To: design team. Subject: kick-off, palletizing station

Packaging plants that run and repair their own lines need a station to stack cartons at the end of a line where people still walk by. We will build a cobot palletizing station with a lift: a collaborative arm on a lifting column, with its control cabinet. Plan for 300 a year.

**Work**
- Cartons up to 20 kg, 300 × 300 to 600 × 400 mm in plan and 150 to 400 mm high, from a conveyor end behind the station.
- Two 1,200 × 800 mm pallets, 144 mm high, one on each side with their long edges along the station, at most 800 mm apart. Stacks rise to 2,200 mm above the floor.
- Six cartons a minute, placed within 5 mm. On the way each full carton is tilted 20° toward a label reader.
- 4,000 hours a year for five years.

**Site**
- Floor space at most 1,800 × 1,400 mm; mass at most 500 kg.
- Carried on fork tines 150 × 45 mm at 390 mm centres; held by M16 floor anchors.
- One 230 V, 16 A socket, rated at 2 kW; air at 0.6 MPa; IP32.
- Plants also fit their own tools: flange ISO 9409-1-50-4-M6.

**People**
- Screen and stop button 800 to 1,200 mm above the floor.
- Every axis holds its load when power fails, and a trapped person can be freed without mains.
- A plant fitter exchanges any arm joint on site with hand tools within four hours.

We are a machine builder: sheet metal, machining and assembly, with castings from a jobbing foundry. At this volume there will be no permanent moulds or press tools, and two fitters build each station.

# The design

**What the pallets ask of the arm**

I start with the worst carton. With the pallets 800 mm apart and the arm's axis midway, the smallest carton in the far corner has its centre about 530 mm along and 1,050 mm across: 1,180 mm out. The label tilt rules out a four-axis palletizing arm, which keeps its tool level. I take six axes, with an upper arm of 930 mm, a forearm of 700 and wrist offsets of 130. That reaches 1,760 mm with the tool down.

Now the height. The wrist's axis stands 412 mm above the cups' lips. To set a carton at 2,200 mm with 50 mm to spare, wrist and shoulder axes must be 1,657 mm apart if the shoulder stays at 1,370 mm. The two links give 1,630. Raised 600 mm, the distance falls to 1,247 and the elbow stays well bent. The bottom layer is reached with the column down. So the stroke is 600 mm.

Carton and gripper weigh 26.5 kg. I estimate that with the arm's own weight the shoulder carries 480 N m at 1,000 mm, about 540 at the worst carton, and 740 stretched out.

**A lift between two pallets**

A rectangular base as wide as the sensors need would lie under the pallets. I make it a T: a stem 720 mm wide between the pallets, and a crossbar 1,230 mm wide behind them, whose wings carry pallet sensors in steel stop sleeves. Deck and walls are 10 mm plate, laser cut and welded. The weight is wanted low down: stretched out, 740 N m moves the centre of 440 kg by 740 / (440 × 9.81) = 0.17 m, inside the stem's half width of 0.36. The anchors are there for emergency stops. Two channels, 196 × 54 mm inside, take the tines.

For the lift I weigh a telescopic pillar on plastic gliders against profile rails. With 0.3 mm of play over the 196 mm between my guide points, gliders would let the far carton wander by 1.8 mm. I choose two 25 mm rails on opposite faces of a mast, with four blocks. The stretched arm loads each block with 740 / 0.196 / 2 = 1.9 kN. The mast is a 90 × 140 × 12 box section, milled only at its rail seats and lower end. It tilts about 0.5 mrad under 740 N m, which lowers the tool by 1 mm at full reach.

The column outside it is a raw 170 mm box section, 5 mm thick. Machining its inside is out of the question, so it is set true over the blocks' carriages and bedded on 2 mm resin pads, then dowelled.

About 119 kg moves, or 1.2 kN. A hoisting belt would drop it if it broke. A 25 × 10 ball screw with its own 4 N m brake holds 4 × 2π / 0.01 = 2.5 kN, even with its drive belt gone. The 750 W servo gives 2.4 N m; through a 2:1 belt that is 3.0 kN before losses, rated at 2.5. At 200 mm/s it turns at 2,400 rpm.

The cabinet, 2 mm folded sheet, surrounds the lift and uses the stem's floor. Its sloping console faces away from the crossbar. Two cables and the vacuum hose hang in energy chains of 110 and 100 mm radius under the deck. Their moving ends ride on the column, so nothing rubs where they pass the deck.

**Joints that come off as units**

The fitter's four hours settle the arm's construction. If gears and motor were built into the links, he would open greased gearing on site. I make each joint a closed module, run in and zeroed on the bench. Its output spigot enters a socket in the neighbouring link and is held by radial countersunk screws under a tape. He takes off the cover, unplugs the harness, and removes the screws. At a shoulder socket, 840 N m on 24 screws at 70 mm radius is 0.5 kN each.

All joints have a strain wave gear, a frameless motor on a hollow shaft, a spring-applied brake and two absolute encoders. With 75% gear efficiency:

- Base and shoulder: 30 A × 0.16 N m/A × 160 × 0.75 = 576 N m, rated at 580; 840 at peak.
- Elbow: 280 rated, 455 peak. A level forearm with a full carton asks about 295, so it passes that pose on its peak rating.
- Wrists: 64 rated, 112 peak. Wrist 1 carries 29.2 kg × 9.81 × 0.13 m = 37 N m. The 20° tilt with the tallest carton costs about 47, so I give it to wrist 2; done outward by wrist 1, it would add to that joint's load and exceed the rating.

A housed size 40 gear unit would make the shoulder's neck thicker than the 162 mm I want. I use the bare gear set, with a 120 × 150 × 16 crossed roller bearing round its cup, clamped by two ring nuts. Stretched out, it sees about 2 × 740 / 0.135 = 11 kN, against a static rating of 43.

Housings are hollow, branched shapes. Milling them from solid wastes most of the block, and permanent moulds are excluded, so they are sand cast in A356 round a core, with 5 mm walls at the large joints and 4 at the wrists. Bearing seats and gear register are bored in one set-up. Motor cans, flanges and shafts are turned. The upper arm is a 100 × 5 mm 6061 tube bonded and pinned to turned flanges; at the pin holes 740 N m gives about 25 MPa, or 75 at their edges, against 97 in fatigue for 6061-T6, so stiffness sets its size. The harness runs through a ground steel tube in each joint but the last, with rounded plastic bushes at its ends.

**Holding the carton**

A clamp needs free sides, which a carton has no longer in a full layer. Thirty bellows cups under two extruded bars cover 265 × 241 mm, inside the smallest carton. At 40 kPa, 30 cups of 30 mm bore hold 850 N, against 200 N of carton. A 1.2 mm restrictor in each cup limits the loss where one misses the board.

**Building and servicing it**

The base is welded and coated. The lift is built lying down, then bolted on; servo, belt, electrics, cabinet and deck follow. The arm goes on as closed joints and finished links, the gripper last. Most electrics sit on one plate behind a side door, air units on their own plate behind the column. Blocks and ball nut have grease nipples.

**What holds and what falls short**

- 20 kg at every pallet position: the shoulder lifts it, with 540 N m of 840 at peak. Staying within its rated 580 isn't shown, as weights and gear efficiency are estimates: the mean over a cycle has to be worked out from weighed parts. Beyond about 1,300 mm it lifts on its peak rating, for a second or two. The elbow passes its 280 N m by about 15 while the forearm is level, so its heating over a cycle is to be tested.
- Pallets and 2,200 mm stack: reach met, 1,247 of 1,630 mm. Paths clear of stack and cabinet are to be tested.
- Conveyor: reach met; a 600 mm carton behind the rear anchors is centred 832 + 300 = 1,132 mm out, nearer than the worst pallet carton at 1,180.
- 20° tilt: met on wrist 2, 47 of 64 N m. A full carton may not be held with the tool pointing sideways; that needs over 112 N m.
- Six a minute: to be tested. I expect 8 s a cycle, with lift and arm moving together, before the power limit slows the arm; 10 s are allowed, so the limit may cost 2 at most.
- People walking by: open. Full speed needs a scanner, light curtain or gate switch on the rear cover's upper socket; without it the station keeps to 250 mm/s. The risk assessment has yet to choose one.
- 5 mm placing: to be tested; the mast takes up to 1 mm.
- 20,000 hours: to be tested. I estimate 30,000 for the shoulder's wave generator.
- Floor space: met, 1,620 × 1,240 mm with anchors, of 1,800 × 1,400. Mass: met, 420 of 500 kg.
- Tines: met, 23 mm free on each side and 9 above. M16 anchors: met, 17.5 mm holes in four feet. Tool flange: four M6 on 50 mm are met; its 31.5 mm pilot and its pin hole still need H7 fits on the drawing.
- Socket and 2 kW: not shown yet, even with limits in the controller. With 1.9 kW for the arm's axes, the lift's 1.2 kN × 0.2 m/s = 240 W would make 2.14 kW, and the losses would come on top. So the arm's motors and their drives may draw 1,100 W at 48 V, and the lift's drive 400 W from the mains. At full speed the lift takes 240 / 0.7 = 343 W; the rest brings it up to speed. The controls take 240 W at most, and the arm's hold line 67 W. With supplies of 90% at 48 V and 85% at 24 V, the socket gives 1,100 / 0.9 + 400 + 240 / 0.85 + 67 / 0.9 = 1,979 W. The efficiencies are my estimates and leave 1%, so the makers' figures are to replace them before release, the arm's limit is to be cut to suit, and the draw is to be measured on the first station. The model still allows the arm 1,900 W. The cycle may grow longer.
- Air at 0.6 MPa: the regulator suits it; the ejector's suction at that pressure has to be checked on its maker's curve.
- IP32: missed. The deck's bushes leave 5.5 mm round the cables and 4.5 round the hose. The 1 mm seam between deck and rear cover needs a sealing strip. Each line needs a smooth tube, sealed round it and fixed to the column, that nearly fills its bush. How the tubes are held true over 0.6 m of travel has to be worked out, and so has the way of the carton sensor's lead, which leaves the hose below the deck; the deck isn't to be cut before these are drawn.
- Screen and stop button: met, about 920 to 1,105 mm.
- Holding without power: met. The brakes hold 1,280 N m at base and shoulder against 740, 480 at the elbow against 295, 144 at the wrists against 47, and 2.5 kN at the lift against 1.2. If the air fails, the carton drops: a reservoir with a check valve has to be worked out.
- Freeing a person: missed at the lift. A battery and a hold-to-run button release the chosen brake of the arm; to be tested. The lift's brakes have no release without mains, so the arm alone must give way, and that doesn't free a hand caught under parts that ride on the column. Before the drawings are released, the lift's screw needs a hand crank that winds the column up against its closed brakes; where it engages and the force on its handle have to be worked out.
- Joint exchange in four hours: to be tested.

Two heavy places in the castings, the ledge that takes the drive board's heat and the wrist's cover rim, are only just fed as they freeze. The first castings are to be cut there. The arm's axes are limited in software only. A stop on a shoulder joint's neck would take 840 / 0.081 = 10 kN, and the energy of the swing besides; where the castings can bear that has to be worked out. The model below still lacks the sealed tubes round the lines, the deck's sealing strip, the reservoir with its check valve, the lift's hand crank and any hard stops on the arm.

design.py (build123d, millimetres) builds the pieces and their assembly, and ends with product, the parts list, where each made piece names the folder of its shop programs. Its other words: bodies: what moves as one, the first standing still; joins: how the copies of a body hold; joints: a tree, each at 0 in the pose drawn; stops: copies that meet at the end of a range; couples: gears, screws, belts and cables; cables: drawn only; order: each copy with the way it comes from, and how far; show: about six seconds of the product at work; yearly: how many are made in a year; spec: the ratings, loads, sizes and flows of such a product; drives: what moves each axis; tools: tool points with their payload; tolerances: datums, sizes and fits that matter, by piece. Part 1 of 6:

FILE: design.py
"""Cobot palletizing station: a six-axis arm with a vacuum gripper, on a lift that rises from a control cabinet."""

import math
from functools import cache
from types import SimpleNamespace as Sizes

from build123d import *


# ---------------------------------------------------------------- sizes: fasteners and fits
PITCH = {3: 0.5, 4: 0.7, 5: 0.8, 6: 1, 8: 1.25, 10: 1.5, 12: 1.75, 16: 2}
CLEAR = {3: 3.4, 4: 4.5, 5: 5.5, 6: 6.6, 8: 9, 10: 11, 12: 13.5, 16: 17.5}
HEAD = {3: 5.5, 4: 7, 5: 8.5, 6: 10, 8: 13, 10: 16, 12: 18, 16: 24}
KEY = {3: 2.5, 4: 3, 5: 4, 6: 5, 8: 6, 10: 8, 12: 10, 16: 14}
COUNTERBORE = {3: 6.5, 4: 8, 5: 10, 6: 11, 8: 15}
BUTTON = {3: (5.7, 1.65, 2), 4: (7.6, 2.2, 2.5), 5: (9.5, 2.75, 3), 6: (10.5, 3.3, 4)}  # ISO 7380: head, height, key
SUNK = 2.24  # ISO 10642: head over thread
CLINCH_HOLE = 5.4  # self-clinching nut M4
PILOT_PLAY, REGISTER_PLAY, SPLINE_PLAY, GLUE_PLAY, PRESS, BEARING_PRESS, PLASTIC_PRESS = 0.08, 0.04, 0.01, 0.06, 0.04, 0.01, 0.1
LEAD = -0.5  # lead-in chamfer; in an outline a third number is a radius, or a chamfer if negative
GASKET, GASKET_GAP, SEAL_SQUEEZE, BRAKE_HUB = 1, 0.8, 0.2, 8

# ---------------------------------------------------------------- sizes: base
BASE_FRONT, BAR_FRONT, BAR_BACK, BASE_TOP = -716, 530, 760, 130
STEM_HALF, BAR_HALF = 360, 615
BASE_DECK, BASE_WALL = 10, 10
WALL_HIGH = BASE_TOP - BASE_DECK
FORK_PITCH, FORK_WIDE, FORK_HIGH, FORK_SHEET, FORK_BEND = 390, 196, 54, 5, 6
FORK_X = (-163, -163 + FORK_PITCH)
RIB_Y, SEAT_X, SEAT_THICK = 136, (-130, 130), 20
ANCHOR_LONG, ANCHOR_HIGH, ANCHOR_WIDE, ANCHOR_SHEET, ANCHOR_BEND, ANCHOR_PAD = 60, 70, 80, 6, 8, 12
ANCHOR_BOLTS, ANCHOR_INSET, ANCHOR_WASHER = [(side * 20, z) for z in (31, 55) for side in (-1, 1)], 46, (10.5, 20, 2)
EYE_HOLES = [(640, side * 520) for side in (-1, 1)]
PALLET_SENSORS, EARTH_BOLT = [(50, 30), (215, 100)], (86, 96)  # those of the far wing
SENSOR_D, SENSOR_HOLE, SENSOR_PROUD, SENSOR_GUARD = 12, 12.5, 5, 10  # a pallet stops on the guards, 5 short of the lenses
SENSOR_WAY, RIB_WAY = (-420, 95), (BAR_FRONT + 60, 85)  # the sensors' leads pass deck and ribs here
DRAIN_WAY, EXHAUST_WAY, BASE_EARTH = (152, -28), (152, 65), (-275, -95)

# ---------------------------------------------------------------- sizes: cabinet
CAB_FRONT, CAB_SEAM, CAB_BACK, CAB_HALF = -708, 100, 180, 205
DECK_TOP, CONSOLE_TOP, CONSOLE_BACK = 905, 1128, -330
SLOPE_FOOT, SLOPE, COVE, EDGE_CHAMFER = 878, 50, 75, 22
SHEET, SHEET_BEND, SEAM = 2, 2, 1
SLOPE_LONG = (CONSOLE_TOP - SLOPE_FOOT) / math.sin(math.radians(SLOPE))
SLOPE_HEAD = CAB_FRONT + SLOPE_LONG * math.cos(math.radians(SLOPE))
DECK_FRONT = CONSOLE_BACK + COVE
SKIRT, SKIRT_HOLE = 22, 14  # the foot flange stands out so far, and its screws so far
SIDE_SCREW_X, COVER_SCREW_X, COVER_SCREW_Y = (-668, -300, 78), 122, (-160, 160)
SKIRT_SCREWS = [(x, side * (CAB_HALF + SKIRT_HOLE)) for x in (*SIDE_SCREW_X, COVER_SCREW_X) for side in (-1, 1)] + [(CAB_BACK + SKIRT_HOLE, y) for y in COVER_SCREW_Y]
DECK_RAIL, DECK_RAIL_WALL, DECK_RAIL_X = 25, 4, (-250, 170)
DECK_SCREW_X, DECK_SCREW_Y = (-238, 84, 116), 188
FILTER_AT, FILTER, FILTER_HOLE = (-495, 884), 135, 116
INLET_AT = (0, 350)  # the same filter fan, low in the front wall
DOOR_AT, DOOR_OPENING, DOOR_LAP = (-460, 480), (380, 580), 24
DOOR_SCREWS = [(u * (DOOR_OPENING[0] + DOOR_LAP) / 2, v * (DOOR_OPENING[1] / 2 - 20)) for u in (-1, 1) for v in (-1, 0, 1)]
DOOR_PINS, DOOR_PIN, DOOR_LIFT = [(u * (DOOR_OPENING[0] + DOOR_LAP) / 2, 200) for u in (-1, 1)], (8, 12), 10  # the door hangs on them by its keyholes
HANDLE_Z, HANDLE_SCREWS = 150, [(-60, 0), (60, 0)]
PANEL, PANEL_THICK, PANEL_WINDOW = (336, 306), 4, (296, 272)
PANEL_SCREWS = [(u * 158, v * 140) for u in (-1, 1) for v in (-1, 1)]
SCREEN_AT, SCREEN, SCREEN_HOLE = (0, 32), (274, 200), (260, 186)
SCREEN_SCREWS = [(u * (SCREEN_HOLE[0] / 2 - 8), v * 60) for u in (-1, 1) for v in (-1, 1)]
STOP_AT, START_AT, RELEASE_AT, BUTTON_HOLE = (115, -112), [(-115, -112), (-60, -112)], (30, -112), 22.5  # start, reset and brake release buttons
LAMP_AT = [(-412, -90), (-458, 90)]
ISOLATOR_AT, ISOLATOR_SCREWS, ISOLATOR_SHAFT = (125, 612), [(-18, 18), (18, -18)], (6, 20)
GROMMET_HOLE, HOSE_HOLE, BUSH_WALL = 28, 32, 1.5
ARM_CABLE, HOSE, WIPER_GAP, WIPER_WEB = 14, 20, 0.3, 4
TIED_RUN, TIES_ALONG = ((-238, 1030), (-224, 1150)), (32, 101)  # the two arm cables lie side by side from one (x, z) to the other
# Glands, EN 62444: thread, its length, across flats, height, bore
SMALL_GLAND, ARM_GLAND = (16, 10, 20, 14, 11.5), (20, 13, 24, 22, ARM_CABLE + 0.5)
# Two hanging energy chains follow the lift: place of the moving end, way to the fixed end, bend radius, width and height, and the lines in it
CABLE_CHAIN = Sizes(at=(-216, -40), turn=90, radius=110, size=(61, 23), d=ARM_CABLE, lines=(17, -17))
HOSE_CHAIN = Sizes(at=(-55, 160), turn=0, radius=100, size=(41, 35), d=HOSE, lines=(0,))
CHAIN_END, CHAIN_EAR, CHAIN_FLANGE, CHAIN_SPARE = 28, 12, 4, 8
FOLLOWER_Z, HANGER_Z, ELBOW_Z = 300, 590, 950  # undersides of the brackets that carry the chains' ends and the hose's elbow
BRACKET_SHEET, BRACKET_BEND, BRACKET_LEG, BRACKET_ROW = 4, 4, 24, 12
FOLLOWER_ROOT, FOLLOWER_SCREWS, HOSE_BRACKET_WIDE, HOSE_BRACKET_SCREWS, HOSE_HANGER_ROOT = 144, (-62, 62), 36, (-10, 10), (45, 95)
HOSE_ELBOW, BARB = 24, (13, 22)
REAR_GLAND, GUARD_SOCKETS, AIR_INLET, MAINS_INLET, GLAND_HOLE = (-110, 540), [(-70, 480), (-70, 320)], (-130, 492), (110, 260), 16.5
REAR_HOLES = [REAR_GLAND, *GUARD_SOCKETS, AIR_INLET, MAINS_INLET]
GUARD_PROUD, GUARD_THREAD, GUARD_OUTLET = 6, 8, (20, 16)  # M12 x 1, IEC 61076-2-101
PLATE_X, PLATE_Y, PLATE_TOP, PLATE_THICK = (-640, -290), -150, 805, 4  # mounting plate
PLATE_FOOT_SCREWS = [(x, PLATE_Y - 26) for x in (-610, -465, -320)]
# Units on the mounting plate: middle (x, z), then width, height and depth
CONTROLLER = Sizes(at=(-465, 235), size=(290, 130, 200))
SUPPLY = Sizes(at=(-465, 425), size=(280, 170, 64))
LIFT_DRIVE = Sizes(at=(-604, 640), size=(56, 170, 160))
RESISTOR = Sizes(at=(-546, 640), size=(40, 170, 22))
UNITS, UNIT_EAR = (CONTROLLER, SUPPLY, LIFT_DRIVE, RESISTOR), 14
# The air units have a plate of their own behind the column, away from the electrics: middle (y, z), then their size
AIR_X, AIR_Y, AIR_TOP, AIR_PORTS = 94, (-58, 88), 785, 132
AIR_FOOT_SCREWS = [(AIR_X + 26, y) for y in (-35, 65)]
REGULATOR = Sizes(at=(DRAIN_WAY[1], 475), size=(50, 70, 55))
EJECTOR = Sizes(at=(35, 600), size=(90, 60, 75))
VACUUM_FILTER = Sizes(at=(35, 715), size=(60, 90, 70))
AIR_UNITS = (REGULATOR, EJECTOR, VACUUM_FILTER)
BATTERY = Sizes(at=(-560, 125), size=(150, 70, 110))  # stands on the base, behind the door
SIDE_EARTH, COVER_EARTH, DOOR_EARTH = (-120, 180), (150, 220), (-160, -265)
EARTH_BAR_AT, EARTH_BAR, EARTH_WAYS, EARTH_PITCH, EARTH_BAR_SCREWS = (-400, 540), (150, 10, 12), 12, 10, [(-68, 0), (68, 0)]
LUG_THICK, LUG_LONG, LUG_BARREL = 0.8, 14, 4.5  # DIN 46234
EARTH_WASHER = (4.3, 8, 0.5)  # DIN 6798; its teeth bite through the coat
DIN_X, DIN_Z, DIN_LONG, DIN_SCREWS = -407, (610, 745), 220, (-104, 104)  # top-hat rails 35 x 7.5, EN 60715
BREAKER = Sizes(at=(-486, DIN_Z[0]), size=(36, 84, 70))
ARM_BREAKER = Sizes(at=(-458, DIN_Z[0]), size=(18, 84, 70))
HOLD_BREAKER = Sizes(at=(-497, DIN_Z[1]), size=(18, 84, 70))
RELEASE_SUPPLY = Sizes(at=(-468, DIN_Z[1]), size=(36, 100, 100))
BRAKE_RELAYS = [Sizes(at=(x, DIN_Z[1]), size=(13, 90, 80)) for x in (-395, -381)]
CONTACTORS = [Sizes(at=(-425.5, z), size=(45, 80, 90)) for z in DIN_Z]
LIMITER = Sizes(at=(-350, DIN_Z[1]), size=(45, 90, 70))
SAFETY_RELAY = Sizes(at=(-391, DIN_Z[0]), size=(22.5, 100, 115))
CONTROL_SUPPLY = Sizes(at=(-359, DIN_Z[0]), size=(40, 110, 112))
TERMINALS = Sizes(at=(-325.5, DIN_Z[0]), size=(25, 50, 44))

# ---------------------------------------------------------------- sizes: lift
COLUMN, COLUMN_WALL, COLUMN_CORNER, COLUMN_TOP = 170, 5, 12, 1185
TOP_PLATE, TOP_PLATE_THICK, TOP_PLATE_CORNER = 188, 25, 14
ARM_FACE = COLUMN_TOP + TOP_PLATE_THICK
LIFT_RANGE = (-10, 590)
COLUMN_BOTTOM, CAP_THICK, CAP_BORE = 245, 15, 50
BEARER, LIFT_FOOT, LIFT_FOOT_THICK, LIFT_EARTH = (30, 80), (170, 270), 20, (-20, -115)
LIFT_FLOOR = BASE_TOP + BEARER[1]
LIFT_TOP = LIFT_FLOOR + LIFT_FOOT_THICK
MAST_BAND, SUPPORT_SPOT = (180, 1), (88, 2)  # the foot is faced so wide and deep for the mast, and from below for the screw's bearing
LIFT_SEAT, SUPPORT_FACE = LIFT_TOP - MAST_BAND[1], LIFT_FLOOR + SUPPORT_SPOT[1]
LIFT_BOLT_X, LIFT_BOLT_Y = (-68, 68), 112
LIFT_BOLTS = [(x, side * LIFT_BOLT_Y) for x in LIFT_BOLT_X for side in (-1, 1)]
MAST, MAST_WALL, MAST_CORNER, MAST_TOP = (90, 140), 12, 18, 1145
MAST_BOLTS = [(u * x, v * y) for x, y in ((39, 40), (16, 64)) for u in (-1, 1) for v in (-1, 1)]
MAST_PINS, MAST_PIN = [(0, -64), (0, 64)], (6, 20)
RAIL_EDGE, RAIL_LAND = 4.5, 54  # each rail is pushed against an edge so high; its seat lies 6 under the raw face
RAIL_WIDE, RAIL_HIGH, RAIL_LONG, RAIL_PITCH, RAIL_START = 23, 18, 880, 60, 240  # low profile rail 25
RAIL_SCREWS = [RAIL_LONG % RAIL_PITCH / 2 + k * RAIL_PITCH for k in range(RAIL_LONG // RAIL_PITCH + 1)]
BLOCK_WIDE, BLOCK_HIGH, BLOCK_LONG, BLOCK_SCREWS = 48, 33, 84, [(u * 17.5, v * 17.5) for u in (-1, 1) for v in (-1, 1)]
CARRIAGE_WIDE, CARRIAGE_THICK, CARRIAGE_ROW = 100, 6, 38
RESIN, RESIN_PAD, RESIN_HOLE, RESIN_DAM = 2, (92, 52), 6, 4  # pads cast between carriage and column take up the raw tube's size, bow and twist
COLUMN_PIN = (8, 12)  # two a pad carry its 3.4 kN of shear, at 43 MPa on the column's wall
RAIL_SEAT = COLUMN / 2 - COLUMN_WALL - RESIN - CARRIAGE_THICK - BLOCK_HIGH
RAIL_END = RAIL_START + RAIL_LONG
BLOCK_Z = (COLUMN_BOTTOM + 5 + BLOCK_LONG / 2, RAIL_END - LIFT_RANGE[1] - BLOCK_LONG / 2)
END_BUFFER = 24
FOOT_BUFFERS, BUFFER_PAD, BUFFER_PAD_THICK = [(u * 66, v * 66) for u in (-1, 1) for v in (-1, 1)], 26, 8
FOOT_BUFFER, BUFFER_POCKET = (25, 15), 30
BUFFER_SEAT = COLUMN_BOTTOM + LIFT_RANGE[0] - FOOT_BUFFER[1]
BLOCK_NIPPLES, GREASE_LINE = [(side * CARRIAGE_ROW, COLUMN_BOTTOM + 13) for side in (-1, 1)], 8  # greased from below, with the column raised
SCREW_D, SCREW_LEAD, SCREW_TOP = 25, 10, 965
SUPPORT_D, SUPPORT_CIRCLE, SUPPORT_FLANGE, SUPPORT_PILOT, SUPPORT_TOP = 57, 70, 22, 30, 37  # fixed bearing FK20
SCREW_JOURNAL, SCREW_FLATS, SCREW_BRAKE, SCREW_BRAKE_DISC, SCREW_BRAKE_GRIP = 20, 17, (84, 18), 54, 11.5
LOCK_NUT, BRAKE_SPACER = (30, 11), (42, 12)  # the bearing's nut, M20 x 1, turns in a spacer between flange and brake
LOCK_NUT_Z = SUPPORT_FACE - SUPPORT_FLANGE
SCREW_BRAKE_Z = LOCK_NUT_Z - BRAKE_SPACER[1]
NUT_Z, NUT_D, NUT_LONG, NUT_FLANGE, NUT_FLATS, NUT_FLANGE_THICK, NUT_CIRCLE = 265, 40, 85, 62, 48, 12, 51  # DIN 69051, 25 x 10
NUT_TURN, NUT_NIPPLE_Z, GREASE_HOLE = 22.5, NUT_Z + NUT_FLANGE_THICK / 2, 20  # with the column down, the nut's nipple faces holes in mast and column
GUIDE_SEAT, GUIDE_LONG, CIRCLIP = 15, 14, (14.3, 19.5, 1)  # DIN 471
PUSH_D, PUSH_WALL, PUSH_FOOT_D, PUSH_FOOT, PUSH_PLUG, PUSH_LAP = 50, 4, 60, 30, 30, 10
PUSH_BORE, GUIDE_D = 41, 40.6
PUSH_HOLE, PUSH_WASHER = 22, (17, 44, 10)  # the tube's top floats 3 each way between spherical washers, and is tightened last, where the screw has put it
PUSH_START = NUT_Z + NUT_FLANGE_THICK + PUSH_FOOT
PUSH_END = COLUMN_TOP - CAP_THICK - PUSH_WASHER[2] - PUSH_PLUG
SERVO, SERVO_PILOT, SERVO_CIRCLE, SERVO_SHAFT, SERVO_SHAFT_LONG = 80, 70, 90, 19, 40  # servo flange 80
BELT_CENTRES, BELT_TURN = 189, 33  # the servo stands aside of the cables' chain
SERVO_X, SERVO_Y = -BELT_CENTRES * math.cos(math.radians(BELT_TURN)), -BELT_CENTRES * math.sin(math.radians(BELT_TURN))
SERVO_PLATE, SERVO_PLATE_THICK, SERVO_BEARER, SERVO_BOLT_X, SERVO_BOLT_Y = (130, 150), 10, (25, 40), (-48, 6), 62
SERVO_BEARER_X = (-62, 20)  # the bearers end short of the belt
SERVO_PLATE_SCREWS = [(x, side * SERVO_BOLT_Y) for x in SERVO_BOLT_X for side in (-1, 1)]
SERVO_Z = BASE_TOP + SERVO_BEARER[1] + SERVO_PLATE_THICK
SCREW_END, SCREW_KEY, SERVO_KEY, KEY_LONG, SERVO_KEY_Z, SET_SCREW = 17, 5, 6, 16, 150, (5, 8)  # DIN 6885, ISO 4026
TENSION_SLOT, WASHER = (20, 10), (8.4, 16, 1.6)  # the servo plate slides 6 each way to tension the belt
SMALL_PULLEY, LARGE_PULLEY, BELT_Z, BELT_WIDE = 37, 75.2, 140, 15  # HTD 5M, 24 and 48 teeth
POST_AT, POST_WIDE, POST_HIGH, POST_WALL, POST_EYE = (54, -95), 40, 630, 4, 24
LIMIT_Z = (COLUMN_BOTTOM + LIFT_RANGE[0] + 8, COLUMN_BOTTOM + LIFT_RANGE[1] - 8)  # the column's lower edge passes a switch 8 before each buffer

# ---------------------------------------------------------------- sizes: arm
# Each joint is a closed module. Its output's spigot goes into a socket of the next link, and is held there from outside by a row of radial screws under a flush tape.
# Mating faces: diameter
SHOULDER_FACE = Sizes(d=160, socket=140, deep=16, count=24, m=6, screw=20, row=9, tape=17, pilot=110, thick=20, dowel=4, pin_circle=124)
ELBOW_FACE = Sizes(d=162, socket=140, deep=16, count=12, m=6, screw=20, row=9, tape=17, pilot=100, thick=20, dowel=4, pin_circle=112)
WRIST_FACE = Sizes(d=98, socket=88, deep=8, count=16, m=3, screw=10, row=4.3, tape=7.8, pilot=62, thick=11, dowel=3, pin_circle=69)
TUBE_FACE = Sizes(d=140, socket=None, circle=122, count=12, m=6, screw=20, pilot=90, thick=14, dowel=4)  # a bolted flange, on each side of the elbow
PILOT_DEEP, JOINT_GAP, DOWEL_DEEP, DOWEL_LONG, DOWEL_PROUD, TAPE = 3, 1, 5, 10, 3, 0.5

# Drive trains; heights run from the driven link's face toward the cover
ARM_TRAIN = Sizes(
    spline_top=54, seat=64, roof=67, recess=7, generator=14, stack=(74, 110), winding=6, can_floor=118, can_top=131,
    bearing=(35, 47, 7), rear_bearing=120, shaft_bore=28, shaft_end=33, flats=31, rotor_seat=39, shaft_top=156, seal=(35, 4),
    brake=(84, 18), brake_m=4, brake_screw=25, post_circle=74, encoder=1.6, ring=(50, 5), ring_bearing=(30, 37, 4), posts=(10, 12),
    tube=(25, 2), tube_start=-SHOULDER_FACE.deep, bush=(18, 8, 3), board=(128, 30), board_flat=54, notch=10,
    plug_r=52.5, plug_high=21, plug_pitch=5.7, headroom=8, harness=8, lead=4, wire=2.9, swing=14,  # Mega-Fit plugs as mated, PTFE wire of 12 AWG
    plugs=Sizes(bus=43, thermistor=113, brake=213, motor_encoder=226, output_encoder=242, link_in=264, link_out=287),
    plug_pegs=[(-10.9, 51.9), (10.9, 51.9), (31.6, 40.4), (42.5, 28.7), (31.6, -40.4), (42.5, -28.7)])
WRIST_TRAIN = Sizes(
    spline_top=32, seat=41, roof=43.5, recess=6, generator=9, stack=(48, 70), winding=4, can_floor=75, can_top=85,
    bearing=(20, 32, 7), rear_bearing=76, shaft_bore=15.5, shaft_end=19, flats=17.6, rotor_seat=23, shaft_top=100, seal=(20, 3),
    brake=(55, 11), brake_m=3, brake_screw=12, post_circle=46, encoder=1, ring=(30, 2.5), ring_bearing=(20, 27, 4), posts=(5, 8),
    tube=(14, 1), tube_start=-WRIST_FACE.deep, bush=(10, 5, 1.2), board=(83, 17), board_flat=35, notch=6,
    plug_r=34.5, plug_high=17.3, plug_pitch=3, headroom=3.6, harness=5, lead=2.4, wire=1.6, swing=16,  # Micro-Fit plugs as mated, PTFE wire of 18 AWG
    plugs=Sizes(bus=40, thermistor=116, brake=220, motor_encoder=243, output_encoder=272), plug_pegs=[])
BOARD_THICK, WAVE_WASHER, AIR_GAP, TUBE_GROUND, SEAL_LIP = 1.6, 0.6, 0.5, 0.1, 0.2
RING_DISC, RING_COLLAR, RING_SCREW, LINK_LEAD, CONTACT = 2, 5, (3, 3), 3, 3  # a wire's contact reaches down so near the board
BRAKE_SCREW_ANGLE, POST_ANGLE, NOTCH_ANGLE = 0, 30, 90
# The arm boards' power stage lies on a gap pad, on an aluminium bridge to a ledge in the housing: about 3 K/W, or 38 K at 30 A
GAP_PAD, GAP_PAD_Y, GAP_PAD_GAP, GAP_PAD_FREE = (50, 12), 32, 1, 1.5
BRIDGE_THICK, BRIDGE_BOSS, BRIDGE_END, BRIDGE_SCREWS = 5, 3, [(25, 70), (12, 75.5)], [(-9, 71.5), (9, 71.5)]
LEDGE_Y, LEDGE_WIDE, LEDGE_HIGH, LEDGE_STOCK = 67.5, 40, 14, 2

# Joints: the outside first, then reducer and motor
SHOULDER = Sizes(
    neck=162, barrel=166, bulge=24, step=28, wall=5, rim=164, slant=10, top=206, crown=10, branch_z=84, branch_long=106, branch_root=160, branch=SHOULDER_FACE,
    cover_m=4, cover_screws=[(53, -53), (53, 53), (-77, -53), (-77, 53)], cover_screw=25,
    out=SHOULDER_FACE, train=ARM_TRAIN, skirt=141, flange=2, hat=0, seal_d=140, spline_d=135, cup=102, o_ring=(32, 2), out_circle=50, out_count=8, out_m=10, out_screw=25,
    can_circle=120, can_count=16, can_m=6, can_screw=30, can_flange=6, can=106, stator=100, rotor=65, ratio=160)
ELBOW = Sizes(
    neck=162, barrel=166, bulge=0, step=10, wall=5, rim=174, slant=0, top=204, crown=12, branch_z=86, branch_long=100, branch_root=164, branch=TUBE_FACE,
    cover_m=4, cover_screws=[(53, -53), (53, 53), (-53, -53), (-53, 53)], cover_screw=25,
    out=ELBOW_FACE, train=ARM_TRAIN, skirt=152, flange=12, hat=3, ring_d=142, ring=20, seal_d=142, spline_d=112, cup=82, o_ring=(84, 2), out_circle=130, out_count=12, out_m=6, out_screw=35,
    can_circle=101, can_count=12, can_m=5, can_screw=45, can_flange=6, can=91, stator=85, rotor=55, ratio=120)
WRIST = Sizes(  # to take a stock brake and encoders
    neck=100, barrel=104, bulge=0, step=3, wall=4, rim=120, slant=0, top=132, crown=5, branch_z=70, branch_long=60, branch_root=98, branch=WRIST_FACE,
    cover_m=3, cover_screws=None, cover_screw=10,
    out=WRIST_FACE, train=WRIST_TRAIN, skirt=92, flange=4, hat=3, ring_d=90, ring=13, seal_d=90, spline_d=72, cup=51, o_ring=(53, 1.5), out_circle=81, out_count=8, out_m=4, out_screw=25,
    can_circle=64, can_count=12, can_m=3, can_screw=30, can_flange=4, can=57, stator=52, rotor=32, ratio=120)
# Elbow and wrists have hat-type reducers with a bearing of their own. Base and shoulder have a full-length cup-type gear set of size 40,
# and round its cup a crossed roller bearing that two ring nuts clamp
CUP_BORE, CUP_BOSS, CUP_SEAT, CUP_CLAMP, CUP_WALL, CUP_SPLINE, CUP_ROOM = 32, 64, 4, 3, 0.8, 17, 106
ROLLER, ROLLER_Z, ROLLER_SHOULDER = (120, 150, 16), 11, 127
ROLLER_TOP = ROLLER_Z + ROLLER[2]
NECK_THREAD, HUB_THREAD, FINE_PITCH, THREAD_RELIEF, HUB_TOP, HUB_NUT_D = 152, 118, 1.5, 2.5, 35.5, 138
NECK_NUT_HOLES, HUB_NUT_HOLES, SPANNER_DEEP = (2.5, 145.5, 12), (4, 129, 6), 4  # for a pin spanner: diameter, circle, count
SLEEVE_BORE, SLEEVE_SEAT, SLEEVE_LONG, SLEEVE_Z = 28, CUP_BORE - 0.03, 17, -6  # centres the flexspline on the output flange
COVER_WALL, COVER_BOSS, COVER_BOSS_DEEP, COVER_DRAFT, COVER_STOCK, COVER_PANEL = 4, 15, 20, 1.5, 5, (108, 1.5)
CAP_CIRCLE, CAP_SCREWS, CAP_SEAT, CAP_RIM, CAP_ROOF = 94, 6, 86, 9, 2.5

FOOT_TOP, FOOT_SQUARE, FOOT_FLANGE, FOOT_PAD, FOOT_PAD_HIGH, FOOT_FILLET = 86, 170, 12, 88, 26, 12
FOOT_BOLTS, FOOT_WAY, FOOT_BOX_PAD = [(u * 68, v * 68) for u in (-1, 1) for v in (-1, 1)], 24, 52
FOOT_PINS, FOOT_BORE = [(0, -68), (0, 68)], 104
BOX_LONG, BOX_WIDE, BOX_HIGH, BOX_WALL, BOX_FLOOR, HOOD_LONG = 116, 72, 50, 3, 8, 36
BOX_SCREWS, HOOD_SCREWS, HOOD_GLANDS = [(-24, 25), (24, 25)], [(-6, 9), (-6, 41)], [(17, -14), (17, 14)]
HOOD_FLOOR = (-2, 5.8)
UPPER_ARM, UPPER_TUBE, UPPER_WALL = 930, 100, 5
FOREARM, FORE_TUBE, FORE_WALL = 700, 65, 5
BEND_AXIS, BEND_LONG, BEND_BRANCH, BEND_CROWN = 88, 196, 98, 34
# Tube flanges: face, tube, rim thickness, height, collar diameter; then the spigot that is bonded into the tube
UPPER_ROOT = Sizes(face=SHOULDER_FACE, tube=UPPER_TUBE, wall=UPPER_WALL, rim=10, high=18, collar=116, spigot=60)
UPPER_TIP = Sizes(face=TUBE_FACE, tube=UPPER_TUBE, wall=UPPER_WALL, rim=14, high=26, collar=108, spigot=50)
FORE_ROOT = Sizes(face=TUBE_FACE, tube=FORE_TUBE, wall=FORE_WALL, rim=14, high=34, collar=76, spigot=50)
FORE_TIP = Sizes(face=WRIST_FACE, tube=FORE_TUBE, wall=FORE_WALL, rim=12, high=14, collar=92, spigot=30)
FLANGE_SEAT = 8  # screw heads sit so high above a flange's face
BOND_PLAY, BOND_GAP, LINK_PIN = 0.3, 0.5, (8, 10)  # the glue line, and the pins that lock each bond, filled and painted over
BAND_Z, BAND_WIDE, BAND_THICK, BAND_ANGLE = (78, 645), 22, 0.6, -65
BAND_EYE, BAND_STRAP = HOSE, 15.5  # the eyes grip the hose
FORE_BAND_Z, FORE_BAND_ANGLE = 200, -130
TOOL_LONG, TOOL_NECK = 44, 68
TOOL_D, TOOL_CIRCLE, TOOL_PILOT, TOOL_PIN = 63, 50, 31.5, 6  # ISO 9409-1-50-4-M6
TURN, DROOP, NOD, ROLL, TWIST = -10, 8, 10, 3, 14

# ---------------------------------------------------------------- sizes: gripper, down from the tool flange
STEM_FLANGE, STEM_CONE, STEM_LONG, STEM_POST = 12, 56, 118, 30
STEM_SCREWS, STEM_FLUTE = [(0, -8), (0, 8)], 12
STEM_FLATS, STEM_SOCKET = 22, 8  # two flats in a pocket of the bracket carry the torque
HOLDER_D, HOLDER_NOSE, HOLDER_REACH, TIE_Z, TIE_WIDE = 52, 34, 38, (2, 25, 38, 52), 4
HOLDER_PORT, HOLDER_PORT_FACE, HOLDER_SEAT, HOLDER_TAB, HOLDER_GROOVE = 15.5, -14, 32, 4, (-17.5, -24)
FORK_WIDE_X, FORK_DEEP, FORK_LONG, FORK_BRIDGE, FORK_LEG = 56, 40, 68, 22, 12
FORK_SCREWS = [(u * 22, v * 11) for u in (-1, 1) for v in (-1, 1)]
CROSS_PLATE, CROSS_THICK = (190, 100), 8
VAC_WIDE, VAC_HIGH, VAC_LONG, VAC_X = 110, 42, 268, 79
VAC_FLOOR, VAC_ROOF, VAC_SIDE, VAC_RIB = 6, 5, 3, 9
VAC_PORTS, VAC_SCREWS = (-31, 0, 31), [(-31, -36), (-31, 36), (0, 0)]
END_PLATE, CORNER_INSET, CORNER_BOSS = 6, 4, 7.5
CORNER_SCREWS = [(side * (VAC_WIDE / 2 - CORNER_INSET), z) for side in (-1, 1) for z in (-CORNER_INSET, CORNER_INSET - VAC_HIGH)]
CUP_D, CUP_HIGH, NIPPLE_HIGH, CUP_PITCH = 35, 56, 6, (37, 52)  # five rows
RESTRICTOR = 1.2  # in each cup's nipple: an open cup leaks 11 l/min of the ejector's 300
CUPS = [(u * CUP_PITCH[0], v * CUP_PITCH[1]) for u in (-1, 0, 1) for v in range(-2, 3)]
G8, G8_PITCH, G8_CORE, G4, G4_PITCH, G4_CORE = 9.728, 0.907, 8.8, 13.157, 1.337, 11.8  # pipe threads G1/8 and G1/4
VAC_TOP_PORTS = [(x, side * y) for x, y in ((42, 86), (-15, 120)) for side in (-1, 1)]
VAC_INLET = VAC_TOP_PORTS[1]
SWITCH_BLOCK, SWITCH_LID, SWITCH_SCREWS = (44, 110, 44), 9, [(-12, -40), (12, -40)]


# ---------------------------------------------------------------- features
def polar(d, count, start=0):
    return [(d / 2 * math.cos(a), d / 2 * math.sin(a)) for a in (math.radians(start + 360 * k / count) for k in range(count))]


def corners(points):
    """The closed chain through (x, y[, radius]) as lines (a, b) and arcs (a, middle, b)."""
    turns = []
    for before, here, after in zip([points[-1], *points], points, [*points[1:], points[0]]):
        p, size = Vector(*here[:2]), here[2] if len(here) > 2 else 0
        back, on = (Vector(*before[:2]) - p).normalized(), (Vector(*after[:2]) - p).normalized()
        half = math.radians(back.get_angle(on)) / 2
        if size > 0:
            reach = size / math.tan(half)
            turns.append((p + back * reach, p + (back + on).normalized() * (size / math.sin(half) - size), p + on * reach))
        else:
            turns.append((p - back * size, p - on * size))
    chain = [piece for turn, following in zip(turns, [*turns[1:], turns[0]]) for piece in (turn, (turn[-1], following[0]))]
    return [piece for piece in chain if (piece[0] - piece[-1]).length > 1e-6]


def outline(points, on=Plane.XY):
    """A sketch of one closed outline on a plane."""
    with BuildSketch(on, mode=Mode.PRIVATE) as sketch:
        with BuildLine():
            for piece in corners(points):
                Line(*piece) if len(piece) == 2 else ThreePointArc(*piece)
        make_face()
    return sketch.sketch


def rectangle(wide, high, radius=0, at=(0, 0)):
    return [(at[0] + u * wide / 2, at[1] + v * high / 2, radius) for u, v in ((-1, -1), (1, -1), (1, 1), (-1, 1))]


def angle_section(leg, wall):
    return [(0, 0), (leg, 0), (leg, wall), (wall, wall), (wall, leg), (0, leg)]


def slab(points, z0, z1, on=Plane.XY, mode=Mode.ADD):
    extrude(outline(points, on.offset(z0)), z1 - z0, dir=on.z_dir, mode=mode)


def pocket(points, z0, z1, on=Plane.XY):
    slab(points, z0, z1, on, Mode.SUBTRACT)


def turned(profile, on=Plane.XY, mode=Mode.ADD):
    """Revolves a half section of (diameter, z[, radius]) about the plane's normal."""
    section = outline([(d / 2, *rest) for d, *rest in profile], Plane(on.origin, on.x_dir, -on.y_dir))
    revolve(section, Axis(on.origin, on.z_dir), mode=mode)


def stretched(profile, stretch, mode=Mode.ADD):
    """A solid of revolution about z whose -x half is drawn out by stretch."""
    if not stretch:
        return turned(profile, mode=mode)
    half = [(d / 2, *rest) for d, *rest in profile]
    with BuildPart(mode=Mode.PRIVATE) as body:
        revolve(outline(half, Plane((0, 0, 0), (0, -1, 0), (-1, 0, 0))), Axis.Z, 180)
        revolve(outline(half, Plane.YZ.offset(-stretch)), Axis((-stretch, 0, 0), (0, 0, 1)), 180)
        slab(half[1:-1] + [(-r, *rest) for r, *rest in half[-2:0:-1]], -stretch, 0, Plane.YZ)
    add(body.part, mode=mode)


def rod(d, z0, z1, at=((0, 0),), on=Plane.XY, mode=Mode.ADD):
    with Locations(*[on.location * Pos(x, y, (z0 + z1) / 2) for x, y in at]):
        Cylinder(d / 2, abs(z1 - z0), mode=mode)


def hole(d, z0, z1, at=((0, 0),), on=Plane.XY):
    rod(d, z0, z1, at, on, Mode.SUBTRACT)


def tapped(m, top, deep, at, on=Plane.XY):
    """A blind thread from top, downward (upward if deep is negative), with its core hole beyond."""
    hole(m, top, top - deep, at, on)
    hole(m - PITCH[m], top, top - deep - math.copysign(3 * PITCH[m], deep), at, on)


def drilled(d, top, deep, at, on=Plane.XY):
    """A blind hole from top, downward (upward if deep is negative), that ends in the drill's point."""
    for x, y in at:
        turned([(0, top), (d, top), (d, top - deep), (0, top - deep - math.copysign(0.3 * d, deep))], Plane(on.location * Pos(x, y)), Mode.SUBTRACT)


def hexagon(across, z0, z1, on=Plane.XY, mode=Mode.ADD):
    slab(polar(across / math.cos(math.pi / 6), 6), z0, z1, on, mode)


def strip(points, thick, radius):
    """The section of a folded sheet that lies to the right of the line through points."""
    line = [Vector(*p) for p in points]
    ways = [(b - a).normalized() for a, b in zip(line, line[1:])]
    near, far = [], []
    for p, a, b in zip(line, [ways[0], *ways], [*ways, ways[-1]]):
        q, turn = p + (a + b).cross(Vector(0, 0, 1)) * (thick / (1 + a.dot(b))), a.cross(b).Z
        near.append((p.X, p.Y, (radius + thick * (turn < 0)) * (abs(turn) > 1e-9)))
        far.append((q.X, q.Y, (radius + thick * (turn > 0)) * (abs(turn) > 1e-9)))
    return near + far[::-1]


def flange(a, b, thick, radius, angle, leg, on=Plane.XY, lean=(0, 0)):
    """Bends a leg off the edge a-b of a sheet that lies left of it; lean lengthens its tip at a and b. Gives the leg's plane."""
    a, b = on.from_local_coords(a), on.from_local_coords(b)
    edge, long = Plane(b, a - b, on.z_dir), (a - b).length
    lift = thick + radius if angle > 0 else -radius
    hinge = Axis(b + on.z_dir * lift, edge.x_dir * math.copysign(1, angle))
    revolve(outline([(0, 0), (long, 0), (long, thick), (0, thick)], Plane(b, edge.x_dir, -edge.y_dir)), hinge, abs(angle))
    plane = Plane(edge.location * Pos(0, 0, lift) * Rot(angle, 0, 0) * Pos(0, 0, -lift))
    slab([(0, 0), (long, 0), (long + lean[0], leg), (-lean[1], leg)], 0, thick, plane)
    return plane


def ring(bore, d, z0, z1):
    with BuildPart() as part:
        turned([(bore, z0), (d, z0), (d, z1), (bore, z1)])
    return part.part


# ---------------------------------------------------------------- standard parts
@cache
def cap_screw(m, long):
    with BuildPart() as screw:
        turned([(0, -long), (m, -long, -0.12 * min(m, 5)), (m, 0), (HEAD[m], 0), (HEAD[m], m, -0.1 * m), (0, m)])
        hexagon(KEY[m], 0.45 * m, m, mode=Mode.SUBTRACT)
    return screw.part


@cache
def button_screw(m, long):
    head, high, key = BUTTON[m]
    with BuildPart() as screw:
        turned([(0, -long), (m, -long, -0.12 * min(m, 5)), (m, 0), (head, 0), (head, 0.15 * high), (0.8 * head, 0.65 * high), (0.48 * head, high), (0, high)])
        hexagon(key, 0.3 * high, high, mode=Mode.SUBTRACT)
    return screw.part


@cache
def sunk_screw(m, long):
    with BuildPart() as screw:
        turned([(0, -long), (m, -long, -0.1 * m), (m, (1 - SUNK) * m / 2), (SUNK * m, 0), (0, 0)])
        hexagon(BUTTON[m][2], -0.45 * m, 0, mode=Mode.SUBTRACT)
    return screw.part


def make_tapping_screw():
    with BuildPart() as screw:
        turned([(0, -9.5), (2.9, -8), (2.9, 0), (5.6, 0), (5.6, 2.4, 1.2), (0, 2.4)])
    return screw.part


@cache
def hex_bolt(m, long):
    with BuildPart() as bolt:
        turned([(0, -long), (m, -long, -0.6), (m, 0), (0, 0)])
        hexagon(HEAD[m], 0, 0.64 * m)
    return bolt.part


@cache
def dowel(d, long):
    with BuildPart() as pin:
        turned([(0, 0), (d, 0, -0.1 * d), (d, long, -0.1 * d), (0, long)])
    return pin.part


@cache
def thin_nut(m, across, high):
    with BuildPart() as nut:
        hexagon(across, 0, high)
        hole(m, 0, high)
    return nut.part


@cache
def set_screw(m, long):
    with BuildPart() as screw:
        turned([(0, -long), (m, -long, -0.12 * m), (m, 0, -0.1 * m), (0, 0)])
        hexagon(m / 2, -0.4 * long, 0, mode=Mode.SUBTRACT)
    return screw.part


def make_clinch_nut():
    with BuildPart() as nut:
        turned([(4, -0.9), (CLINCH_HOLE, -0.9), (CLINCH_HOLE, 0), (7.9, 0), (7.9, 2), (4, 2)])
    return nut.part


# ---------------------------------------------------------------- base
def make_base_deck():
    half = [(BASE_FRONT, STEM_HALF, 2), (BAR_FRONT, STEM_HALF), (BAR_FRONT, BAR_HALF, 2), (BAR_BACK, BAR_HALF, 2)]
    with BuildPart() as deck:
        slab([(x, -y, *r) for x, y, *r in half] + half[::-1], 0, BASE_DECK)
        hole(5, 0, BASE_DECK, SKIRT_SCREWS)
        hole(4, 0, BASE_DECK, [BASE_EARTH, *unit_screws([BATTERY])])
        hole(6, 0, BASE_DECK, PLATE_FOOT_SCREWS + AIR_FOOT_SCREWS)
        hole(8, 0, BASE_DECK, [(SERVO_X + x, SERVO_Y + y) for x, y in SERVO_PLATE_SCREWS])
        hole(12, 0, BASE_DECK, EYE_HOLES)
        hole(CLEAR[12], 0, BASE_DECK, LIFT_BOLTS)
        hole(GROMMET_HOLE, 0, BASE_DECK, [SENSOR_WAY, DRAIN_WAY, EXHAUST_WAY])
    return deck.part


def notched_wall(x0, x1, play, radius):
    """A wall along the stem, cut out over both fork pockets."""
    half, high = FORK_WIDE / 2 + play, FORK_HIGH + play
    notches = [p for x in FORK_X for p in ((x - half, 0), (x - half, high, radius), (x + half, high, radius), (x + half, 0))]
    slab([(x0, 0), *notches, (x1, 0), (x1, WALL_HIGH), (x0, WALL_HIGH)], 0, BASE_WALL)


def make_stem_wall():
    with BuildPart() as wall:
        notched_wall(BASE_FRONT, BAR_FRONT, 0, FORK_BEND)
    return wall.part


def make_base_rib():
    with BuildPart() as rib:
        notched_wall(BASE_FRONT + BASE_WALL, BAR_BACK - BASE_WALL, FORK_SHEET, FORK_BEND + FORK_SHEET)
        hole(GROMMET_HOLE, 0, BASE_WALL, [RIB_WAY])
    return rib.part


def anchor_wall(half, anchor_y):
    with BuildPart() as wall:
        slab(rectangle(2 * half, WALL_HIGH, at=(0, WALL_HIGH / 2)), 0, BASE_WALL)
        hole(10, 0, BASE_WALL, [(side * anchor_y + u, v) for side in (-1, 1) for u, v in ANCHOR_BOLTS])
    return wall.part


def make_front_wall():
    return anchor_wall(STEM_HALF - BASE_WALL, STEM_HALF - ANCHOR_INSET)


def make_back_wall():
    return anchor_wall(BAR_HALF, BAR_HALF - ANCHOR_INSET)


def make_wing_wall():
    with BuildPart() as wall:
        slab([(-BASE_WALL, 0), (BAR_HALF - STEM_HALF, 0), (BAR_HALF - STEM_HALF, WALL_HIGH), (-BASE_WALL, WALL_HIGH)], 0, BASE_WALL)
        hole(SENSOR_HOLE, 0, BASE_WALL, PALLET_SENSORS)
    return wall.part


def make_wing_cap():
    with BuildPart() as cap:
        slab(rectangle(BAR_BACK - BAR_FRONT - 2 * BASE_WALL, WALL_HIGH, at=(0, WALL_HIGH / 2)), 0, BASE_WALL)
        hole(8, 0, BASE_WALL, [EARTH_BOLT])
    return cap.part


def make_fork_pocket():
    half, long = FORK_WIDE / 2, STEM_HALF - BASE_WALL
    with BuildPart() as channel:
        slab(strip([(half, 0), (half, FORK_HIGH), (-half, FORK_HIGH), (-half, 0)], FORK_SHEET, FORK_BEND), -long, long, Plane.XZ)
    return channel.part


def make_column_seat():
    with BuildPart() as seat:
        slab(rectangle(SEAT_X[1] - SEAT_X[0], 2 * RIB_Y, at=(sum(SEAT_X) / 2, 0)), 0, SEAT_THICK)
        hole(12, 0, SEAT_THICK, LIFT_BOLTS)
    return seat.part


def make_anchor_foot():
    with BuildPart() as foot:
        slab(strip([(ANCHOR_LONG, 0), (0, 0), (0, ANCHOR_HIGH)], ANCHOR_SHEET, ANCHOR_BEND), -ANCHOR_WIDE / 2, ANCHOR_WIDE / 2, Plane.XZ)
        hole(CLEAR[10], 0, ANCHOR_SHEET, ANCHOR_BOLTS, Plane.YZ)
        hole(CLEAR[16], 0, ANCHOR_SHEET, [(ANCHOR_LONG - 21, 0)])
    return foot.part


def make_anchor_pad():
    with BuildPart() as pad:
        slab(rectangle(ANCHOR_WIDE, ANCHOR_HIGH, 3, (0, ANCHOR_HIGH / 2)), 0, ANCHOR_PAD)
        hole(CLEAR[12], 0, ANCHOR_PAD, ANCHOR_BOLTS)
    return pad.part


def make_proximity_switch():
    with BuildPart() as switch:
        turned([(0, 0), (SENSOR_D, 0, LEAD), (SENSOR_D, -45), (9, -45), (9, -52), (0, -52)])
    return switch.part


def make_sensor_guard():
    """Stands on the wall round the sensor's nose, in place of its outer nut."""
    with BuildPart() as guard:
        turned([(SENSOR_D, 0), (22, 0), (22, SENSOR_GUARD, -1.5), (SENSOR_D, SENSOR_GUARD)])
        slab(rectangle(19, 22), 0, SENSOR_GUARD, mode=Mode.INTERSECT)
    return guard.part


# ---------------------------------------------------------------- cabinet
# The console's plane: x to the operator's right, y up the slope, z toward the operator
CONSOLE = Plane(((CAB_FRONT + SLOPE_HEAD) / 2, 0, (SLOPE_FOOT + CONSOLE_TOP) / 2), (0, -1, 0), (-math.sin(math.radians(SLOPE)), 0, math.cos(math.radians(SLOPE))))
FRONT = Plane((CAB_FRONT, 0, 0), (0, -1, 0), (-1, 0, 0))
BACK = Plane((CAB_BACK, 0, 0), (0, 1, 0), (1, 0, 0))
CORNER = SHEET + SHEET_BEND

def side_panel(door):
    """The near side, drawn flat in x and height; its outer face is z = 0, and the cabinet lies below."""
    slope, setback = math.radians(SLOPE), CORNER * math.tan(math.pi / 8)
    inset, knee = EDGE_CHAMFER + setback, math.tan((math.pi / 2 - slope) / 2)
    foot, front = BASE_TOP + CORNER, CAB_FRONT + inset
    shoulder, head = (front, SLOPE_FOOT - inset * knee), (SLOPE_HEAD + inset / math.sin(slope), CONSOLE_TOP)
    start, end = (front + 2 * SHEET, foot), (CAB_SEAM - SEAM / 2, foot)
    leg, reach = EDGE_CHAMFER * math.sqrt(2) - setback, EDGE_CHAMFER - setback / math.sqrt(2)
    with BuildPart() as panel:
        slab([(front, foot), end, (end[0], DECK_TOP - SHEET), (DECK_FRONT, DECK_TOP - SHEET), (DECK_FRONT, DECK_TOP), (CONSOLE_BACK, DECK_TOP + COVE), (CONSOLE_BACK, CONSOLE_TOP), head, shoulder], -SHEET, 0)
        below = Plane.XY.offset(-SHEET)
        flange((front, shoulder[1] - SEAM), (front, foot), SHEET, SHEET_BEND, -45, leg, below, (reach * knee, 0))
        flange((head[0] - CORNER * math.cos(slope), head[1] - CORNER * math.sin(slope)), (front + SEAM * math.cos(slope), shoulder[1] + SEAM * math.sin(slope)), SHEET, SHEET_BEND, -45, leg, below, (-reach / math.tan(slope), reach * knee))
        flange(start, end, SHEET, SHEET_BEND, 90, SKIRT - SHEET_BEND, below)
        hole(CLEAR[5] + 0.5, -BASE_TOP, -foot, [(x, SKIRT_HOLE) for x in SIDE_SCREW_X], Plane.XZ)
        if door:
            pocket(rectangle(*DOOR_OPENING, 10, DOOR_AT), -SHEET, 0)
            hole(CLINCH_HOLE, -SHEET, 0, [(DOOR_AT[0] + u, DOOR_AT[1] + v) for u, v in DOOR_SCREWS + DOOR_PINS])
            hole(CLEAR[4], -SHEET, 0, [SIDE_EARTH])
            mirror(about=Plane.XY, mode=Mode.REPLACE)
        else:
            pocket(rectangle(FILTER_HOLE, FILTER_HOLE, 1, FILTER_AT), -SHEET, 0)
    return panel.part


def make_near_side():
    return side_panel(door=False)


def make_far_side():
    return side_panel(door=True)


def make_console_hood():
    line = [(CAB_FRONT, BASE_TOP), (CAB_FRONT, SLOPE_FOOT), (SLOPE_HEAD, CONSOLE_TOP), (CONSOLE_BACK, CONSOLE_TOP), (CONSOLE_BACK, DECK_TOP + COVE), (DECK_FRONT, DECK_TOP)]
    wide, narrow, flat = CAB_HALF - SHEET, CAB_HALF - EDGE_CHAMFER - SHEET, SLOPE_HEAD + 2 * SHEET
    with BuildPart() as hood:
        slab(strip(line, SHEET, SHEET_BEND), -wide, wide, Plane.XZ)
        for side in (-1, 1):
            pocket([(CAB_FRONT, side * narrow), (flat, side * narrow), (flat + EDGE_CHAMFER / math.sin(math.radians(SLOPE)), side * wide), (CAB_FRONT, side * wide)], BASE_TOP, CONSOLE_TOP)
        pocket(rectangle(*PANEL_WINDOW, 6), -SHEET, 0, CONSOLE)
        hole(CLINCH_HOLE, -SHEET, 0, PANEL_SCREWS, CONSOLE)
        hole(BUTTON_HOLE, CONSOLE_TOP - SHEET, CONSOLE_TOP, LAMP_AT)
        pocket(rectangle(FILTER_HOLE, FILTER_HOLE, 1, INLET_AT), -SHEET, 0, FRONT)
        hole(14, -SHEET, 0, [ISOLATOR_AT], FRONT)
        hole(CLEAR[4], -SHEET, 0, [(ISOLATOR_AT[0] + u, ISOLATOR_AT[1] + v) for u, v in ISOLATOR_SCREWS], FRONT)
    return hood.part


def make_deck_rail():
    with BuildPart() as rail:
        slab(angle_section(DECK_RAIL, DECK_RAIL_WALL), *DECK_RAIL_X, Plane.YZ)
        middle = sum(DECK_RAIL_X) / 2
        hole(4, 0, DECK_RAIL_WALL, [(middle + side * (x - middle), CAB_HALF - SHEET - DECK_SCREW_Y) for x in DECK_SCREW_X for side in (-1, 1)])
    return rail.part


def chain_points(chain, across, fixed=False):
    """Places across a chain's moving end, or its fixed end, seen from above."""
    (c, s), along = polar(2, 1, chain.turn)[0], 2 * chain.radius * fixed
    return [(chain.at[0] + c * along - s * v, chain.at[1] + s * along + c * v) for v in across]


def chain_ears(chain):
    return [side * (chain.size[0] + CHAIN_EAR) / 2 for side in (-1, 1)]


def chain_bracket(chain, fixed, plan):
    """A shelf for a chain's end, seen from above. The leg on its first edge is folded up for the cabinet's wall, or down for the column."""
    with BuildPart() as bracket:
        slab(plan, 0, BRACKET_SHEET)
        flange(*plan[:2], BRACKET_SHEET, BRACKET_BEND, 90 if fixed else -90, BRACKET_LEG)
        hole(5, 0, BRACKET_SHEET, chain_points(chain, chain_ears(chain), fixed))
        hole(chain.d + 4, 0, BRACKET_SHEET, chain_points(chain, chain.lines, fixed))
        if not fixed:
            side, screws = follower_screws(chain, -BRACKET_BEND - BRACKET_ROW)
            hole(CLEAR[5], 0, BRACKET_SHEET, screws, side)
    return bracket.part


def follower_screws(chain, z):
    """The face of the column that carries a chain's bracket, and the screws' places on it."""
    if chain is CABLE_CHAIN:
        return Plane((-COLUMN / 2, 0, 0), (0, -1, 0), (-1, 0, 0)), [(u, z) for u in FOLLOWER_SCREWS]
    return Plane((chain.at[0], COLUMN / 2, 0), (-1, 0, 0), (0, 1, 0)), [(u, z) for u in HOSE_BRACKET_SCREWS]


WALL_ROOT, COLUMN_ROOT = CAB_HALF - SHEET - BRACKET_SHEET - BRACKET_BEND, COLUMN / 2 + BRACKET_SHEET + BRACKET_BEND
BRACKET_ROWS = [*(follower_screws(chain, FOLLOWER_Z - BRACKET_BEND - BRACKET_ROW) for chain in (CABLE_CHAIN, HOSE_CHAIN)), follower_screws(HOSE_CHAIN, ELBOW_Z + BRACKET_SHEET + BRACKET_BEND + BRACKET_ROW)]


def chain_seat(chain, fixed):
    """The rectangle that a chain's end lies on: x0, y0, x1, y1."""
    (x, y), half = chain_points(chain, [0], fixed)[0], (HOSE_BRACKET_WIDE / 2, chain.size[0] / 2 + CHAIN_EAR + 0.5)
    u, v = half[::-1] if chain.turn else half
    return x - u, y - v, x + u, y + v


def make_cable_hanger():
    x0, y0, x1, _ = chain_seat(CABLE_CHAIN, True)
    return chain_bracket(CABLE_CHAIN, True, [(x1, WALL_ROOT), (x0, WALL_ROOT), (x0, y0, 4), (x1, y0, 4)])


def make_hose_hanger():
    (x0, y0, x1, y1), (start, end) = chain_seat(HOSE_CHAIN, True), HOSE_HANGER_ROOT
    return chain_bracket(HOSE_CHAIN, True, [(end, WALL_ROOT), (start, WALL_ROOT), (start, y1 - 10), (x0, y0), (x1, y0, 4), (x1, y1, 4), (end, y1)])


def make_cable_follower():
    (x0, y0, x1, y1), half = chain_seat(CABLE_CHAIN, False), FOLLOWER_ROOT / 2
    return chain_bracket(CABLE_CHAIN, False, [(-COLUMN_ROOT, -half), (-COLUMN_ROOT, half), (-COLUMN_ROOT - 15, half), (x1, y1), (x0, y1, 4), (x0, y0, 4), (-COLUMN_ROOT - 30, y0), (-COLUMN_ROOT - 15, -half)])


def make_hose_bracket():
    """One carries the hose chain's moving end; the other, turned over, the elbow above the deck."""
    x0, _, x1, y1 = chain_seat(HOSE_CHAIN, False)
    return chain_bracket(HOSE_CHAIN, False, [(x0, COLUMN_ROOT), (x1, COLUMN_ROOT), (x1, y1, 4), (x0, y1, 4)])


def chain_flange(chain):
    slab(rectangle(chain.size[1], chain.size[0] + 2 * CHAIN_EAR, 3), -CHAIN_FLANGE, 0)
    hole(CLEAR[5], -CHAIN_FLANGE, 0, [(0, v) for v in chain_ears(chain)])


def chain_end(chain):
    """An energy chain's last link, with the clamp that grips its lines, and collars that lead them through the bracket."""
    with BuildPart() as end:
        chain_flange(chain)
        slab(rectangle(*chain.size[::-1], 2), -CHAIN_END, 0)
        rod(chain.d + 3.5, 0, BRACKET_SHEET + 2, [(0, v) for v in chain.lines])
        hole(chain.d, -CHAIN_END, BRACKET_SHEET + 2, [(0, v) for v in chain.lines])
    return end.part


def make_hose_elbow():
    (d, long), middle = BARB, [(0, -HOSE_ELBOW / 2)]
    with BuildPart() as elbow:
        chain_flange(HOSE_CHAIN)
        slab(rectangle(HOSE_CHAIN.size[1], HOSE_ELBOW, 3), -HOSE_ELBOW, 0)
        rod(d, -HOSE_ELBOW - long, -HOSE_ELBOW)
        rod(d, 0, HOSE_CHAIN.size[1] / 2 + long, middle, Plane.YZ)
        hole(d - 2, -HOSE_ELBOW - long, -HOSE_ELBOW / 2 + d / 2)
        hole(d - 2.5, 0, HOSE_CHAIN.size[1] / 2 + long, middle, Plane.YZ)
    return elbow.part


def snap_bush(d):
    """Lines a hole of the deck, well clear of the line that passes it."""
    bore = d - 2 * BUSH_WALL
    with BuildPart() as bush:
        turned([(bore, -9), (d - 1, -9), (d + 1, -SHEET - 0.5), (d + 1, -SHEET), (d - 0.2, -SHEET), (d - 0.2, 0), (d + 4, 0), (d + 4, 3, 1), (bore, 3, 2)])
        for wide, long in ((3, 2 * d), (2 * d, 3)):
            pocket(rectangle(wide, long), -9, 0)
    return bush.part


def make_earth_bar():
    long, high, deep = EARTH_BAR
    with BuildPart() as bar:
        slab(rectangle(long, high), 0, deep)
        rod(6, deep, deep + 3, earth_ways())
        hole(CLEAR[4], 0, deep, EARTH_BAR_SCREWS)
    return bar.part


def earth_ways():
    return [(((EARTH_WAYS - 1) / 2 - k) * EARTH_PITCH, 0) for k in range(EARTH_WAYS)]


def make_earth_lug():
    with BuildPart() as lug:
        rod(EARTH_WASHER[1], 0, LUG_THICK)
        slab(rectangle(LUG_LONG, LUG_BARREL - 1, at=(LUG_LONG / 2, 0)), 0, LUG_THICK)
        slab(rectangle(LUG_BARREL, LUG_BARREL, 1.5, (0, LUG_BARREL / 2)), LUG_LONG / 2, LUG_LONG, Plane.YZ)
        hole(EARTH_WASHER[0], 0, LUG_THICK)
    return lug.part


def round_column(gap):
    return rectangle(COLUMN + 2 * gap, COLUMN + 2 * gap, COLUMN_CORNER + gap)


def make_column_wiper():
    with BuildPart() as wiper:
        slab(round_column(WIPER_WEB), -SHEET, 0)
        slab(round_column(WIPER_WEB + 3), 0, 3)
        slab(round_column(WIPER_WEB + 1.5), -SHEET - 2, -SHEET)
        pocket(round_column(WIPER_GAP), -SHEET - 2, 3)
    return wiper.part


def make_cabinet_deck():
    long = CAB_SEAM - SEAM / 2 - DECK_FRONT
    with BuildPart() as deck:
        slab(rectangle(long, 2 * CAB_HALF, 1, (DECK_FRONT + long / 2, 0)), 0, SHEET)
        pocket(round_column(WIPER_WEB), 0, SHEET)
        hole(GROMMET_HOLE, 0, SHEET, chain_points(CABLE_CHAIN, CABLE_CHAIN.lines))
        hole(HOSE_HOLE, 0, SHEET, [HOSE_CHAIN.at])
        hole(CLEAR[4] + 0.5, 0, SHEET, [(x, side * DECK_SCREW_Y) for x in DECK_SCREW_X[:2] for side in (-1, 1)])
    return deck.part


def make_rear_cover():
    """Drawn flat in y and height; its outer face is z = 0, and the cabinet lies below."""
    half, foot, top, leg = CAB_HALF - CORNER, BASE_TOP + CORNER, DECK_TOP - CORNER, CAB_BACK - CAB_SEAM - SEAM / 2 - CORNER
    below, relief = Plane.XY.offset(-SHEET), SHEET / 2
    with BuildPart() as cover:
        slab([(-half, foot), (half, foot), (half, top), (-half, top)], -SHEET, 0)
        right = flange((half, foot), (half, top), SHEET, SHEET_BEND, -90, leg, below)
        left = flange((-half, top), (-half, foot), SHEET, SHEET_BEND, -90, leg, below)
        flange((half - relief, top), (relief - half, top), SHEET, SHEET_BEND, -90, leg, below)
        flange((relief - half, foot), (half - relief, foot), SHEET, SHEET_BEND, 90, SKIRT - SHEET_BEND, below)
        flange((top - foot, CORNER), (top - foot, leg), SHEET, SHEET_BEND, 90, SKIRT - SHEET_BEND, right)
        flange((0, leg), (0, CORNER), SHEET, SHEET_BEND, 90, SKIRT - SHEET_BEND, left)
        hole(CLEAR[5] + 0.5, -BASE_TOP, -foot, [(y, x - CAB_BACK) for x, y in SKIRT_SCREWS if x > CAB_SEAM], Plane.XZ)
        hole(CLEAR[4] + 0.5, -top, -DECK_TOP, [(side * DECK_SCREW_Y, DECK_SCREW_X[2] - CAB_BACK) for side in (-1, 1)], Plane.XZ)
        hole(GLAND_HOLE, -SHEET, 0, REAR_HOLES)
        hole(CLEAR[4], -SHEET, 0, [COVER_EARTH])
    return cover.part
